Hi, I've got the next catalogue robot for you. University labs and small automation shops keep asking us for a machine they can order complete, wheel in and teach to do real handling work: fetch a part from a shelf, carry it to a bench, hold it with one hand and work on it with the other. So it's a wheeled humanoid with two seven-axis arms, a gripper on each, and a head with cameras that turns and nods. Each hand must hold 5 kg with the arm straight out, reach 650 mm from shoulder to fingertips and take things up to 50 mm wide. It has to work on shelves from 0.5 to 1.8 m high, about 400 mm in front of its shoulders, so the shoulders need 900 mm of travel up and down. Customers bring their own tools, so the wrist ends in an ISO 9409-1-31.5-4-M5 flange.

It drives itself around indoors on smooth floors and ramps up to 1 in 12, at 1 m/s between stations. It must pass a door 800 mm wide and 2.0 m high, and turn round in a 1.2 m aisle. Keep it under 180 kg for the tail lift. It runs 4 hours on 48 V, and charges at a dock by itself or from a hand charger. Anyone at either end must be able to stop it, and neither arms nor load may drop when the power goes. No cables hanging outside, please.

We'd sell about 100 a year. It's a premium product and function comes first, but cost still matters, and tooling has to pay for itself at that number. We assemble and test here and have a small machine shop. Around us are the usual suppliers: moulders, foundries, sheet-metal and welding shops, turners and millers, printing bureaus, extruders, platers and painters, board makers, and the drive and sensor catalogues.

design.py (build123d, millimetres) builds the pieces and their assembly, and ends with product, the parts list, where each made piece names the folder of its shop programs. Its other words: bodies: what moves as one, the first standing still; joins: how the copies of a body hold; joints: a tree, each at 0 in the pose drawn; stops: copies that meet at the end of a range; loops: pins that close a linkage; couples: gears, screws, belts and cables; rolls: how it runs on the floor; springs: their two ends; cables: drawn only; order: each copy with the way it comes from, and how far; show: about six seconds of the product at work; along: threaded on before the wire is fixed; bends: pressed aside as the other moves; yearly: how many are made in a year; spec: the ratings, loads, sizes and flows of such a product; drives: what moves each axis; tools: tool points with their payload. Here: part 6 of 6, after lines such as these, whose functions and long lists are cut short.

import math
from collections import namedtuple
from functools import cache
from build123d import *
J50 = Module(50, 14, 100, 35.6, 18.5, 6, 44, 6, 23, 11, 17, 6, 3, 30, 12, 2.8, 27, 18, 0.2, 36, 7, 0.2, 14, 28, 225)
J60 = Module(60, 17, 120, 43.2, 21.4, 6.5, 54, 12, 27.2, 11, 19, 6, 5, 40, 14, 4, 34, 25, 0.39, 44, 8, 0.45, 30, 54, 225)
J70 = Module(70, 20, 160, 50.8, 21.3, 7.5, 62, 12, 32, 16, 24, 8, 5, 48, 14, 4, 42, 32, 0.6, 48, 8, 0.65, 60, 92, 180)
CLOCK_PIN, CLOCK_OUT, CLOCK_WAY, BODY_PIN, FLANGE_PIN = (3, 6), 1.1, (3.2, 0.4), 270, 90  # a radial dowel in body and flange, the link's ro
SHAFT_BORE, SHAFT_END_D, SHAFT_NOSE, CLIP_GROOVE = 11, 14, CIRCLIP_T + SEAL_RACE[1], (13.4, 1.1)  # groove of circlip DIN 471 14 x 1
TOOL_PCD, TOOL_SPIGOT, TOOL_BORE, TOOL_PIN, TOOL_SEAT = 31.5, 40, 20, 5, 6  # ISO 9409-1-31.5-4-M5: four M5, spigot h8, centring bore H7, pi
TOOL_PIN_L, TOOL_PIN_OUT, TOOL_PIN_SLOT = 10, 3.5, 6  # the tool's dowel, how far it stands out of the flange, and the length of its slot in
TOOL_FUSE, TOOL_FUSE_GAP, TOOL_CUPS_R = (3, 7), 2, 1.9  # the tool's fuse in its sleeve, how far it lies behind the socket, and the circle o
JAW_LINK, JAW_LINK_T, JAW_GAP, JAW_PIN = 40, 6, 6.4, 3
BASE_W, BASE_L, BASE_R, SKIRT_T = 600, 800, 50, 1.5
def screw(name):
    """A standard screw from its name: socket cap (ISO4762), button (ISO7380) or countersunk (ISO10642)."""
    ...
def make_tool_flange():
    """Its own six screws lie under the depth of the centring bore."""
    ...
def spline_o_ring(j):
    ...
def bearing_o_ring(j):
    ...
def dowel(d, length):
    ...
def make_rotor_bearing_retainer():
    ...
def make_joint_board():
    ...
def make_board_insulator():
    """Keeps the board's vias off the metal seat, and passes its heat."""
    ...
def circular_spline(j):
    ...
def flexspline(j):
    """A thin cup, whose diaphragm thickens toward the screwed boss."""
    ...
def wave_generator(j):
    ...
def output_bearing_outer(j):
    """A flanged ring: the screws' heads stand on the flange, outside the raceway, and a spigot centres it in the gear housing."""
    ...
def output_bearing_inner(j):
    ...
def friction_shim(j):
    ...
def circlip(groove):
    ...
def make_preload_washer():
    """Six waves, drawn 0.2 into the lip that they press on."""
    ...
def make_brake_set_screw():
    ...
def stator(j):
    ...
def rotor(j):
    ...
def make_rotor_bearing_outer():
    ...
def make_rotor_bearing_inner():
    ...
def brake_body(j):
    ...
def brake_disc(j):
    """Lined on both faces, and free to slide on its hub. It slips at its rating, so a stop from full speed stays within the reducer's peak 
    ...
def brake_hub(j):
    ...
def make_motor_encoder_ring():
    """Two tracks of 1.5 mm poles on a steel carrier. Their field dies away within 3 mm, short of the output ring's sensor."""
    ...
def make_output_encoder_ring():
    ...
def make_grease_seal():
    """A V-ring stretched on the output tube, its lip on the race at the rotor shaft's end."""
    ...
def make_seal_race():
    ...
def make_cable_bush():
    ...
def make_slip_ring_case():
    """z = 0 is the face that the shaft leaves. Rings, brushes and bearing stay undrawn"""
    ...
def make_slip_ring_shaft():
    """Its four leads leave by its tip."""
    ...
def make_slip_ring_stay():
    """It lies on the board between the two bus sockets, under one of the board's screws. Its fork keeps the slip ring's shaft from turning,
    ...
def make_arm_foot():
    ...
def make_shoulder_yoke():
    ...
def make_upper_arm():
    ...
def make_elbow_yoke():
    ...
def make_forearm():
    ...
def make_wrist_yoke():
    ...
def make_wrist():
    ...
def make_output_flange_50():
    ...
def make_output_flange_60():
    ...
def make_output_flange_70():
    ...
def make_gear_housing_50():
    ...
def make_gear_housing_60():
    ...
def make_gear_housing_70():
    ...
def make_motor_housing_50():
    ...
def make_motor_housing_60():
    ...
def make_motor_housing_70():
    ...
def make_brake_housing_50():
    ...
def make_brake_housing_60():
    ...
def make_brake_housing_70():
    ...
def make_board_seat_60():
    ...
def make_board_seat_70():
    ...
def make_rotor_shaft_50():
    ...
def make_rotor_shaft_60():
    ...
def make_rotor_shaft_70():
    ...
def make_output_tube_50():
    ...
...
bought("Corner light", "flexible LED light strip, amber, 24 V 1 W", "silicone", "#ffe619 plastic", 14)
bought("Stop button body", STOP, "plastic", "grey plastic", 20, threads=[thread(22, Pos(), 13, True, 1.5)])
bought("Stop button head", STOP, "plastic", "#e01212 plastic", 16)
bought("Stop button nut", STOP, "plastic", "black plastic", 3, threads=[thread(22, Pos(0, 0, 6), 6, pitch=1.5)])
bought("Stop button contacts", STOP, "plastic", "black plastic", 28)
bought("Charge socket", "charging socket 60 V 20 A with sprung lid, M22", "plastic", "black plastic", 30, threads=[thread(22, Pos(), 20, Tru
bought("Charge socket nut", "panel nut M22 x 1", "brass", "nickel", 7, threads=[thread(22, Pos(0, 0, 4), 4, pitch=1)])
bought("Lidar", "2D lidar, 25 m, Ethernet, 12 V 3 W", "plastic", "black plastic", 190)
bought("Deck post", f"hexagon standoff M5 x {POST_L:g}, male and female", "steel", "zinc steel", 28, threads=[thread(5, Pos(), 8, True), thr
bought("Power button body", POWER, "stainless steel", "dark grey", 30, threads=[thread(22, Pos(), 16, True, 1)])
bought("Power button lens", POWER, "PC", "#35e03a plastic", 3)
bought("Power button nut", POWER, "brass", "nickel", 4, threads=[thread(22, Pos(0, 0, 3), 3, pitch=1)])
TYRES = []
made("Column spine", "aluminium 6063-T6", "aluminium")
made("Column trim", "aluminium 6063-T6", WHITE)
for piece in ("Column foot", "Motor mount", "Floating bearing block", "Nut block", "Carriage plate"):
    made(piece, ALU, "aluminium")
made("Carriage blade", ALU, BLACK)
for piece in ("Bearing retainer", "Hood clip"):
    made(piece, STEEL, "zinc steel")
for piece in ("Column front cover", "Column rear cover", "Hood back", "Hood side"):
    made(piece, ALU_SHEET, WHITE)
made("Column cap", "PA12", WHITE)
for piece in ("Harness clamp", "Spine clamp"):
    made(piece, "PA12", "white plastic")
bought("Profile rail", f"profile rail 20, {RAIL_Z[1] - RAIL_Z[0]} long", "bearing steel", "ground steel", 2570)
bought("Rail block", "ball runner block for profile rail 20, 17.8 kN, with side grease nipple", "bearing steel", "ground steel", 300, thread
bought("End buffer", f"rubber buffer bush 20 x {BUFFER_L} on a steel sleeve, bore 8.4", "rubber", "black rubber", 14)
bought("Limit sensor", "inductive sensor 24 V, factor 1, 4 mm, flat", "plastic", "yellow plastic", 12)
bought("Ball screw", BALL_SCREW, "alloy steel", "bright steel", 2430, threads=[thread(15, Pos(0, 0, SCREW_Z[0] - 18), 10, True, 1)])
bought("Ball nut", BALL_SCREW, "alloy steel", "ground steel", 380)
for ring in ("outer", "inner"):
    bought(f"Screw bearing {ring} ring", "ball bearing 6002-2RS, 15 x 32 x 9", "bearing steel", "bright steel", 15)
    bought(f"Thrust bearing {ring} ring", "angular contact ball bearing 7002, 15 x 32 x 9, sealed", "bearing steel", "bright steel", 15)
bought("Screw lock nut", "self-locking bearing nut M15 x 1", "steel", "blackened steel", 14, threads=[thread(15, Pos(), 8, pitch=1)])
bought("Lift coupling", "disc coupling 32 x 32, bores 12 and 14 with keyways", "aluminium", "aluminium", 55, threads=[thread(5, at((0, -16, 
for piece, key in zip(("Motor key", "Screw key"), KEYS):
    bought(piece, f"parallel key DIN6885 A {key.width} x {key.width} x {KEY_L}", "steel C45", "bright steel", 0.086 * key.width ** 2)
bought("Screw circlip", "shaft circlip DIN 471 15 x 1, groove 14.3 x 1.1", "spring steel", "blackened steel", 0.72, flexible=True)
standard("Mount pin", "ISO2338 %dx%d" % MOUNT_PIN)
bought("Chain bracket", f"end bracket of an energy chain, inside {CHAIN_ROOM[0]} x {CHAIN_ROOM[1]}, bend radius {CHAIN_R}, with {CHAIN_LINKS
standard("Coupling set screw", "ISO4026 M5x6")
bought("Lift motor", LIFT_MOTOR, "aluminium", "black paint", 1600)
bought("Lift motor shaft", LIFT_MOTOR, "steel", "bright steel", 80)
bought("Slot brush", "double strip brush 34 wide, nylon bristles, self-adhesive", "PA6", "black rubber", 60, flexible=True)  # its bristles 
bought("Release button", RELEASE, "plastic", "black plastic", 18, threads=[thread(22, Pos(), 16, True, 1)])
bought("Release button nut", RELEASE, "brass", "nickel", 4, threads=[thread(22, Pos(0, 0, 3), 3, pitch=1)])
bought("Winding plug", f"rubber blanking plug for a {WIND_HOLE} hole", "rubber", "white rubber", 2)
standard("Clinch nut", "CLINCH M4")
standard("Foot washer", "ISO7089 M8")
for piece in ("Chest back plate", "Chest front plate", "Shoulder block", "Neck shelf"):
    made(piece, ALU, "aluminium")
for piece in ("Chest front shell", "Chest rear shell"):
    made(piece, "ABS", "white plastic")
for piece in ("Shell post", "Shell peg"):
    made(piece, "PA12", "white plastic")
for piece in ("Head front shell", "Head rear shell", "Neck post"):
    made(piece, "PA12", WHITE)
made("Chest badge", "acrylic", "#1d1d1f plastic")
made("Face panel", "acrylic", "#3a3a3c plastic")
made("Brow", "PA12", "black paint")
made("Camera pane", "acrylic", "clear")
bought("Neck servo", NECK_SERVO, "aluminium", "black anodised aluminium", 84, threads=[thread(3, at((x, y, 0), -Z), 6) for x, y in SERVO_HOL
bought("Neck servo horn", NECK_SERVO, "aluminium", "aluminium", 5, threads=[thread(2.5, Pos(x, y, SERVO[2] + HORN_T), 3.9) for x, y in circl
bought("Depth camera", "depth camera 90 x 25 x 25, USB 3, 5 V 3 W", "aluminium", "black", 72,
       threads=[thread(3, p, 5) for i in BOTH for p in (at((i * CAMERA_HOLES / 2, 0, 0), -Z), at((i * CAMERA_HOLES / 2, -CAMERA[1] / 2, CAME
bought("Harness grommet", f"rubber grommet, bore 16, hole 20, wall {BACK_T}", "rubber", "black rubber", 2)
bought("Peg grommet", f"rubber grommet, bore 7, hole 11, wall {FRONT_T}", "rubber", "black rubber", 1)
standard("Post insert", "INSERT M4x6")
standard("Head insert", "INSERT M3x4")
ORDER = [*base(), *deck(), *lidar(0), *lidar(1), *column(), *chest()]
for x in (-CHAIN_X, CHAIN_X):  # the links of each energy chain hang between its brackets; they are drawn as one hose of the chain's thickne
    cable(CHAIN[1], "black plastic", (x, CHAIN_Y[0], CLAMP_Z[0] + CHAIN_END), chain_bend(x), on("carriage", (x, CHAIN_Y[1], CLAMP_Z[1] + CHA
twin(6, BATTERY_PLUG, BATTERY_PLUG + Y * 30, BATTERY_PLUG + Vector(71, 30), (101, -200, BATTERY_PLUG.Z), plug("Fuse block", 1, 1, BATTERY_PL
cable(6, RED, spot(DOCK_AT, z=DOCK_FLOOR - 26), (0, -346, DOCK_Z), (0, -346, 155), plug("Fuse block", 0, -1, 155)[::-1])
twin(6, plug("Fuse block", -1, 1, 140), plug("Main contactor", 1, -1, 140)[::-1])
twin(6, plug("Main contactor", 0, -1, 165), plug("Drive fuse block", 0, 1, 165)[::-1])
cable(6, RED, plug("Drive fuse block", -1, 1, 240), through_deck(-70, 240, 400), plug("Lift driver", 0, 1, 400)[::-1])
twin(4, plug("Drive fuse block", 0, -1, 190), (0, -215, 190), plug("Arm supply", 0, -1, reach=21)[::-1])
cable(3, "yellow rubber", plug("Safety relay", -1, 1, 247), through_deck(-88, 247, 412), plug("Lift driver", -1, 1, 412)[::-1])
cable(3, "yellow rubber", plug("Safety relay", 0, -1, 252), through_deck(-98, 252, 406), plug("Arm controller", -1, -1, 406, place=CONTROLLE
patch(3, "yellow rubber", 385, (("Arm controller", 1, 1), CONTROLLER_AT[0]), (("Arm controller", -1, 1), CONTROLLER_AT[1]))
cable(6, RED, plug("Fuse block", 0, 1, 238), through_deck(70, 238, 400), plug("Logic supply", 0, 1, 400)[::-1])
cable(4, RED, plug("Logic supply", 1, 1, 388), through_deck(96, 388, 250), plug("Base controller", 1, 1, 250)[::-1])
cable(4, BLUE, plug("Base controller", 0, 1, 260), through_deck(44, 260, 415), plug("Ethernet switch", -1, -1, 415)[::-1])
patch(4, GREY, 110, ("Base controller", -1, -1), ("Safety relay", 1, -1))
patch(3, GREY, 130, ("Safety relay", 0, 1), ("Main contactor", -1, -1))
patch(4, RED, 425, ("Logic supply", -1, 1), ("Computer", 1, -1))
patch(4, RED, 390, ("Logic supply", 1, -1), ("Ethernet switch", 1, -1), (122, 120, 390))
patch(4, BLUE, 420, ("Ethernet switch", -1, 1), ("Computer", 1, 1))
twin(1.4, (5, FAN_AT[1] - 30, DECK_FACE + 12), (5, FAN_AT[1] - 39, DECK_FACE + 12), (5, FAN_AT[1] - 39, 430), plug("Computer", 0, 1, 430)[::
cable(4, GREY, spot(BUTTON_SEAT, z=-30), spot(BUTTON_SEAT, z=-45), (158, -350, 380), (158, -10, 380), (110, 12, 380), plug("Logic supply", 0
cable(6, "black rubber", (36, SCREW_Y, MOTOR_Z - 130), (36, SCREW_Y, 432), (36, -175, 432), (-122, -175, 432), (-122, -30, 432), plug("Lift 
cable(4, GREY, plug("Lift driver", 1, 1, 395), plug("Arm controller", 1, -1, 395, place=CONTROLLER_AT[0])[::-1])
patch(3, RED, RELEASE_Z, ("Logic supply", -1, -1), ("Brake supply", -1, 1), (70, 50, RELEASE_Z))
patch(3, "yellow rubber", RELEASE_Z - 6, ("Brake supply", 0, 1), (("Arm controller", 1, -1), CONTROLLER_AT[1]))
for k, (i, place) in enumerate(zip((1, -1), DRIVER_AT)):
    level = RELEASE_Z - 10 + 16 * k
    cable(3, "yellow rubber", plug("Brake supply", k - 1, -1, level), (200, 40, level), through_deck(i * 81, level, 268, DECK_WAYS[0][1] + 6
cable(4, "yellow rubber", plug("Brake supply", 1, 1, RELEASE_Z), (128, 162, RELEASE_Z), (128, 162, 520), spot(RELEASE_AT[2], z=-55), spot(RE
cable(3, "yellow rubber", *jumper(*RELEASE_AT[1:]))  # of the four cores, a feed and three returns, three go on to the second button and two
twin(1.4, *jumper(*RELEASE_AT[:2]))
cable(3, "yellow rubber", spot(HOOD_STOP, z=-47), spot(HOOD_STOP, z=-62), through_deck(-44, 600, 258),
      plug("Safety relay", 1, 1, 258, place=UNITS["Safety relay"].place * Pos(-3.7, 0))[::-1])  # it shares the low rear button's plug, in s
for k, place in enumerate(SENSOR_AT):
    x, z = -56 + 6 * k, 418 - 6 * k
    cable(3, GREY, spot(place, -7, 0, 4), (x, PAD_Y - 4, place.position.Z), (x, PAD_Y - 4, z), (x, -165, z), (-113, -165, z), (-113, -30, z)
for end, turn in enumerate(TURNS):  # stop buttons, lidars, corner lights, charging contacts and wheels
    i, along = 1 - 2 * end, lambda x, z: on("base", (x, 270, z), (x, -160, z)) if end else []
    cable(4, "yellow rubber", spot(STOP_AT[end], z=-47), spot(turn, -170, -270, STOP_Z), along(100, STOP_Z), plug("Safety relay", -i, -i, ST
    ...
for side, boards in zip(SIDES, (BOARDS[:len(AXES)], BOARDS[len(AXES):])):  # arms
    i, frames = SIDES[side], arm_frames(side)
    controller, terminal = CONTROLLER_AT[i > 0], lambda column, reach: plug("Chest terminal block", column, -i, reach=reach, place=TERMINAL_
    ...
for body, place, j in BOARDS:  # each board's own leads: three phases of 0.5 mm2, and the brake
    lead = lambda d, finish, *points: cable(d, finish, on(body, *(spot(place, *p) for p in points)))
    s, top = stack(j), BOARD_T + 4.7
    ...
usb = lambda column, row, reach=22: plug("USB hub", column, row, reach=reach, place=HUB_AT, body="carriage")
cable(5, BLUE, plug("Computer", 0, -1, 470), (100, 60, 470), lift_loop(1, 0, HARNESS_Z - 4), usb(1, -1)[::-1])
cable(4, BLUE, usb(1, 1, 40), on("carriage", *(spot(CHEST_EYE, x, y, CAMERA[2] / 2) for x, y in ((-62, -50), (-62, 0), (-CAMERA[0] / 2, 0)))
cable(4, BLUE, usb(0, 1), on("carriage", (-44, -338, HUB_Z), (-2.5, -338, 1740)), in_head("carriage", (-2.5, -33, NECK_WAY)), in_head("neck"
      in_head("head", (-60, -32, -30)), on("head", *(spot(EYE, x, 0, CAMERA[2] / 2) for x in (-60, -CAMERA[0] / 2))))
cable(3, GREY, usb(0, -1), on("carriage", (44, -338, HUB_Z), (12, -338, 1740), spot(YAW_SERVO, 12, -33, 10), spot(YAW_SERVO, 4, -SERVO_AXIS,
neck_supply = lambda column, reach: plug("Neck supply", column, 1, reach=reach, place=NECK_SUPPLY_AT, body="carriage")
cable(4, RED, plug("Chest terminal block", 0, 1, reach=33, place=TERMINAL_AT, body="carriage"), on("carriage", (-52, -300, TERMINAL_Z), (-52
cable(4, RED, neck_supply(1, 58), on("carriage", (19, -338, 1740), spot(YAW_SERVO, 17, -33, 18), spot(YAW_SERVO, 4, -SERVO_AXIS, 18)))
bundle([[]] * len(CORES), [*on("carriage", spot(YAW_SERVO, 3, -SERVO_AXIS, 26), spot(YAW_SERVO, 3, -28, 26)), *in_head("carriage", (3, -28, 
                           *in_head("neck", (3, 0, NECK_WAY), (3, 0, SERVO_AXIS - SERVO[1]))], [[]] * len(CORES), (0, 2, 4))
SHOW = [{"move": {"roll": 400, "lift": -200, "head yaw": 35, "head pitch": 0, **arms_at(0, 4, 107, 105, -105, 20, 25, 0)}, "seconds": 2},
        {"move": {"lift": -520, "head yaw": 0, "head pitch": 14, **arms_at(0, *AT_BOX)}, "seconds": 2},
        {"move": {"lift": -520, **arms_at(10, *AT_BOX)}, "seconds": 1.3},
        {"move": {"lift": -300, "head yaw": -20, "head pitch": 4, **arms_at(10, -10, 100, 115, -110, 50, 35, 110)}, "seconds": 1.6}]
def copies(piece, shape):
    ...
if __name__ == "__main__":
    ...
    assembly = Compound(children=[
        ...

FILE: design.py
        *copies("Cap screw M3x8", screw("ISO4762 M3x8")),  # Cap screw M3x8
        *copies("Cap screw M3x10", screw("ISO4762 M3x10")),  # Cap screw M3x10
        *copies("USB hub", unit("USB hub")),  # USB hub
        *copies("Neck supply", unit("Neck supply")),  # Neck supply
        *copies("Chest terminal block", unit("Chest terminal block")),  # Chest terminal block
        *copies("Arm foot", make_arm_foot()),  # Arm foot
        *copies("Motor housing 70", make_motor_housing_70()),  # Motor housing 70
        *copies("Stator 70", stator(J70)),  # Stator 70
        *copies("Brake housing 70", make_brake_housing_70()),  # Brake housing 70
        *copies("Board seat 70", make_board_seat_70()),  # Board seat 70
        *copies("Circular spline 70", circular_spline(J70)),  # Circular spline 70
        *copies("Spline O-ring 70", spline_o_ring(J70)),  # Spline O-ring 70
        *copies("Bearing O-ring 70", bearing_o_ring(J70)),  # Bearing O-ring 70
        *copies("Gear housing 70", make_gear_housing_70()),  # Gear housing 70
        *copies("Output bearing outer ring 70", output_bearing_outer(J70)),  # Output bearing outer ring 70
        *copies("Rotor shaft 70", make_rotor_shaft_70()),  # Rotor shaft 70
        *copies("Rotor 70", rotor(J70)),  # Rotor 70
        *copies("Wave generator 70", wave_generator(J70)),  # Wave generator 70
        *copies("Output tube 70", make_output_tube_70()),  # Output tube 70
        *copies("Flexspline 70", flexspline(J70)),  # Flexspline 70
        *copies("Output bearing inner ring 70", output_bearing_inner(J70)),  # Output bearing inner ring 70
        *copies("Output flange 70", make_output_flange_70()),  # Output flange 70
        *copies("Rotor bearing outer ring", make_rotor_bearing_outer()),  # Rotor bearing outer ring
        *copies("Rotor bearing inner ring", make_rotor_bearing_inner()),  # Rotor bearing inner ring
        *copies("Brake body 70", brake_body(J70)),  # Brake body 70
        *copies("Brake body 60", brake_body(J60)),  # Brake body 60
        *copies("Brake body 50", brake_body(J50)),  # Brake body 50
        *copies("Brake disc 70", brake_disc(J70)),  # Brake disc 70
        *copies("Brake hub 70", brake_hub(J70)),  # Brake hub 70
        *copies("Brake disc 60", brake_disc(J60)),  # Brake disc 60
        *copies("Brake hub 60", brake_hub(J60)),  # Brake hub 60
        *copies("Brake disc 50", brake_disc(J50)),  # Brake disc 50
        *copies("Brake hub 50", brake_hub(J50)),  # Brake hub 50
        *copies("Clocking pin", dowel(*CLOCK_PIN)),  # Clocking pin
        *copies("Motor encoder ring", make_motor_encoder_ring()),  # Motor encoder ring
        *copies("Output encoder ring", make_output_encoder_ring()),  # Output encoder ring
        *copies("Grease seal", make_grease_seal()),  # Grease seal
        *copies("Friction shim 70", friction_shim(J70)),  # Friction shim 70
        *copies("Shaft circlip", circlip(CLIP_GROOVE[0])),  # Shaft circlip
        *copies("Preload washer", make_preload_washer()),  # Preload washer
        *copies("Cable bush", make_cable_bush()),  # Cable bush
        *copies("Joint board", make_joint_board()),  # Joint board
        *copies("Board insulator", make_board_insulator()),  # Board insulator
        *copies("Rotor bearing retainer", make_rotor_bearing_retainer()),  # Rotor bearing retainer
        *copies("Seal race", make_seal_race()),  # Seal race
        *copies("Brake set screw", make_brake_set_screw()),  # Brake set screw
        *copies("Cap screw M3x40", screw("ISO4762 M3x40")),  # Cap screw M3x40
        *copies("Cap screw M5x25", screw("ISO4762 M5x25")),  # Cap screw M5x25
        *copies("Cap screw M3x20", screw("ISO4762 M3x20")),  # Cap screw M3x20
        *copies("Cap screw M2x5", screw("ISO4762 M2x5")),  # Cap screw M2x5
        *copies("Button screw M2.5x5", screw("ISO7380 M2.5x5")),  # Button screw M2.5x5
        *copies("Countersunk screw M3x8", screw("ISO10642 M3x8")),  # Countersunk screw M3x8
        *copies("Joint band 70", make_joint_band_70()),  # Joint band 70
        *copies("Shoulder yoke", make_shoulder_yoke()),  # Shoulder yoke
        *copies("Upper arm", make_upper_arm()),  # Upper arm
        *copies("Joint cap 70", make_joint_cap_70()),  # Joint cap 70
        *copies("Motor housing 60", make_motor_housing_60()),  # Motor housing 60
        *copies("Stator 60", stator(J60)),  # Stator 60
        *copies("Brake housing 60", make_brake_housing_60()),  # Brake housing 60
        *copies("Board seat 60", make_board_seat_60()),  # Board seat 60
        *copies("Circular spline 60", circular_spline(J60)),  # Circular spline 60
        *copies("Spline O-ring 60", spline_o_ring(J60)),  # Spline O-ring 60
        *copies("Bearing O-ring 60", bearing_o_ring(J60)),  # Bearing O-ring 60
        *copies("Gear housing 60", make_gear_housing_60()),  # Gear housing 60
        *copies("Output bearing outer ring 60", output_bearing_outer(J60)),  # Output bearing outer ring 60
        *copies("Rotor shaft 60", make_rotor_shaft_60()),  # Rotor shaft 60
        *copies("Rotor 60", rotor(J60)),  # Rotor 60
        *copies("Wave generator 60", wave_generator(J60)),  # Wave generator 60
        *copies("Output tube 60", make_output_tube_60()),  # Output tube 60
        *copies("Flexspline 60", flexspline(J60)),  # Flexspline 60
        *copies("Output bearing inner ring 60", output_bearing_inner(J60)),  # Output bearing inner ring 60
        *copies("Output flange 60", make_output_flange_60()),  # Output flange 60
        *copies("Friction shim 60", friction_shim(J60)),  # Friction shim 60
        *copies("Joint band 60", make_joint_band_60()),  # Joint band 60
        *copies("Elbow yoke", make_elbow_yoke()),  # Elbow yoke
        *copies("Forearm", make_forearm()),  # Forearm
        *copies("Joint cap 60", make_joint_cap_60()),  # Joint cap 60
        *copies("Motor housing 50", make_motor_housing_50()),  # Motor housing 50
        *copies("Stator 50", stator(J50)),  # Stator 50
        *copies("Brake housing 50", make_brake_housing_50()),  # Brake housing 50
        *copies("Circular spline 50", circular_spline(J50)),  # Circular spline 50
        *copies("Spline O-ring 50", spline_o_ring(J50)),  # Spline O-ring 50
        *copies("Bearing O-ring 50", bearing_o_ring(J50)),  # Bearing O-ring 50
        *copies("Gear housing 50", make_gear_housing_50()),  # Gear housing 50
        *copies("Output bearing outer ring 50", output_bearing_outer(J50)),  # Output bearing outer ring 50

        *copies("Rotor shaft 50", make_rotor_shaft_50()),  # Rotor shaft 50
        *copies("Rotor 50", rotor(J50)),  # Rotor 50
        *copies("Wave generator 50", wave_generator(J50)),  # Wave generator 50
        *copies("Output tube 50", make_output_tube_50()),  # Output tube 50
        *copies("Flexspline 50", flexspline(J50)),  # Flexspline 50
        *copies("Output bearing inner ring 50", output_bearing_inner(J50)),  # Output bearing inner ring 50
        *copies("Output flange 50", make_output_flange_50()),  # Output flange 50
        *copies("Friction shim 50", friction_shim(J50)),  # Friction shim 50
        *copies("Cap screw M3x35", screw("ISO4762 M3x35")),  # Cap screw M3x35
        *copies("Joint band 50", make_joint_band_50()),  # Joint band 50
        *copies("Wrist yoke", make_wrist_yoke()),  # Wrist yoke
        *copies("Wrist", make_wrist()),  # Wrist
        *copies("Joint cap 50", make_joint_cap_50()),  # Joint cap 50
        *copies("Tool flange", make_tool_flange()),  # Tool flange
        *copies("Tool output tube", make_tool_output_tube()),  # Tool output tube
        *copies("Slip ring case", make_slip_ring_case()),  # Slip ring case
        *copies("Slip ring shaft", make_slip_ring_shaft()),  # Slip ring shaft
        *copies("Slip ring stay", make_slip_ring_stay()),  # Slip ring stay
        *copies("Tool fuse", dowel(*TOOL_FUSE)),  # Tool fuse
        *copies("Gripper half", make_gripper_half()),  # Gripper half
        *copies("Linear servo case", make_linear_servo_case()),  # Linear servo case
        *copies("Linear servo rod", make_linear_servo_rod()),  # Linear servo rod
        *copies("Gripper spool", make_gripper_spool()),  # Gripper spool
        *copies("Pivot pin", dowel(JAW_PIN, 20)),  # Pivot pin
        *copies("Drive link", make_drive_link()),  # Drive link
        *copies("Outer link", make_outer_link()),  # Outer link
        *copies("Finger", make_finger()),  # Finger
        *copies("Finger pin", make_finger_pin()),  # Finger pin
        *copies("Finger pin clip", make_finger_pin_clip()),  # Finger pin clip
        *copies("Tool socket", make_tool_socket()),  # Tool socket
        *copies("Finger pad", make_finger_pad()),  # Finger pad
        *copies("Gripper foot", make_gripper_foot()),  # Gripper foot
        *copies("Tool pin", dowel(TOOL_PIN, TOOL_PIN_L)),  # Tool pin
        *copies("Cap screw M4x25", screw("ISO4762 M4x25")),  # Cap screw M4x25
        *copies("Chest front plate", make_chest_front_plate()),  # Chest front plate
        *copies("Cap screw M6x25", screw("ISO4762 M6x25")),  # Cap screw M6x25
        *copies("Cap screw M4x16", screw("ISO4762 M4x16")),  # Cap screw M4x16
        *copies("Cap screw M6x16", screw("ISO4762 M6x16")),  # Cap screw M6x16
    ])


product = {
    "name": "Wheeled dual-arm humanoid on a lift column",
    "yearly": 100,
    "pieces": {piece: PIECES[piece] for piece in PLACES},
    "bodies": BODIES, "joins": JOINS, "joints": JOINTS, "stops": STOPS, "loops": LOOPS, "couples": COUPLES, "springs": SPRINGS, "bends": BENDS,
    # With both payloads at full reach and height, its weight gives 272 N m about the front castors, of which the wheel springs take 128. The rear castors then stay down
    # on a slope of 7 degrees, at 1.2 m/s2, or under 79 N at the hands. If they lift, the springs (1560 N m/rad) outweigh gravity (1180), so it settles back; it tips at 13 degrees.
    # It brakes at 0.8 m/s2 with its arms drawn in; with them out it creeps at 0.25 m/s and brakes at 0.4. A stop button keeps to these ramps.
    # If the supply fails, the wheels' 10 N m brakes slip at 1.4 m/s2. From a creep with the arms out that lifts the rear castors by 3 mm; with the arms drawn in it lifts none.
    # Drawn in means both hands at most 200 mm in front of the shoulders. Until then the base controller bars ramps and more than a creep.
    "rolls": {"along": [0, -1, 0], "wheels": TYRES},
    "drives": DRIVES, "tools": TOOLS,
    # 48 V, 60 A (43 A installed): battery, through its breaker and the fuse block, on 10 mm2. It is charged through socket or dock; a fuse and a diode keep each of them dead.
    # 48 V drives: behind the main contactor and the drive fuse block. Two wheel drivers (20 A peak) and the lift driver (30 A peak) each have a 15 A fuse and 1.5 mm2,
    #   and feed motor, brake and encoder through one hybrid cable.
    # 36 V arms, 22 A: arm supply, behind the contactor. Each arm controller (slow 10 A fuse, brake chopper) passes 2 x 1.5 mm2 and CAN through an energy chain to the chest's terminal block.
    #   From there six loose cores, 1 mm2 for each pole, are plugged from board to board through the hollow joints.
    #   Four leads of 0.14 mm2 go on through the tool roll's slip ring (1.5 A) and the tool's 1 A fuse to the gripper's servo (0.5 A), which ends the CAN bus.
    #   Each joint board (15 A) drives its motor and brake and reads both encoder rings. A shoulder takes 8.4 A in its phases at rated torque and 13 A at peak.
    # 12 V neck, 6 A: neck supply, on the right arm's rail and so behind the contactor. It feeds both neck servos.
    # 24 V and 12 V logic, 240 W: logic supply, ahead of the contactor. It feeds base controller (lidars, lights), safety relay, computer (fan), switch and the power button's lamp.
    #   The power button's contact closes this supply's on/off input. With the button out, the safety relay is dead, the contactor open and every brake shut.
    # 12 V and USB, 1 A: computer, through the left energy chain to the hub in the chest, and on to both cameras; the neck servos take only their data from it.
    # The limit sensors go to the lift driver. Each of the three stop buttons opens both channels of the safety relay. Its instant contacts reach the stop inputs of the lift driver, of both arm controllers
    #   and, through the base controller's leads, of the wheel drivers: each ramps down and closes its brake at standstill. After 1.5 s the delayed contacts drop the contactor,
    #   which cuts every drive; the computer stays on. If the supply fails, the friction brakes close at speed and slip at their ratings.
    # 24 V brake release, 3 A: brake supply, on its own pack, which the logic supply keeps charged. It works after a stop and with a flat battery, for as long as a button on the hood is held.
    #   One button feeds both wheel brakes through their drivers' release inputs. The others each feed one arm's bus through its controller (the right one by the lead between the two);
    #   on 24 V a joint board keeps its bridge off and opens its brake, while a helper carries the arm. The lift's brake is not released, for the carriage would drop: the lift is wound up by hand.
    "cables": CABLES,
    "order": ORDER,
    "show": SHOW,
    "spec": {"grams": 157000, "size": [None, BASE_L, None], "volts": 48, "run_hours": 4, "mates": [["Tool flange-1", f"PCD {TOOL_PCD}"], ["Tool flange-2", f"PCD {TOOL_PCD}"]]},
}
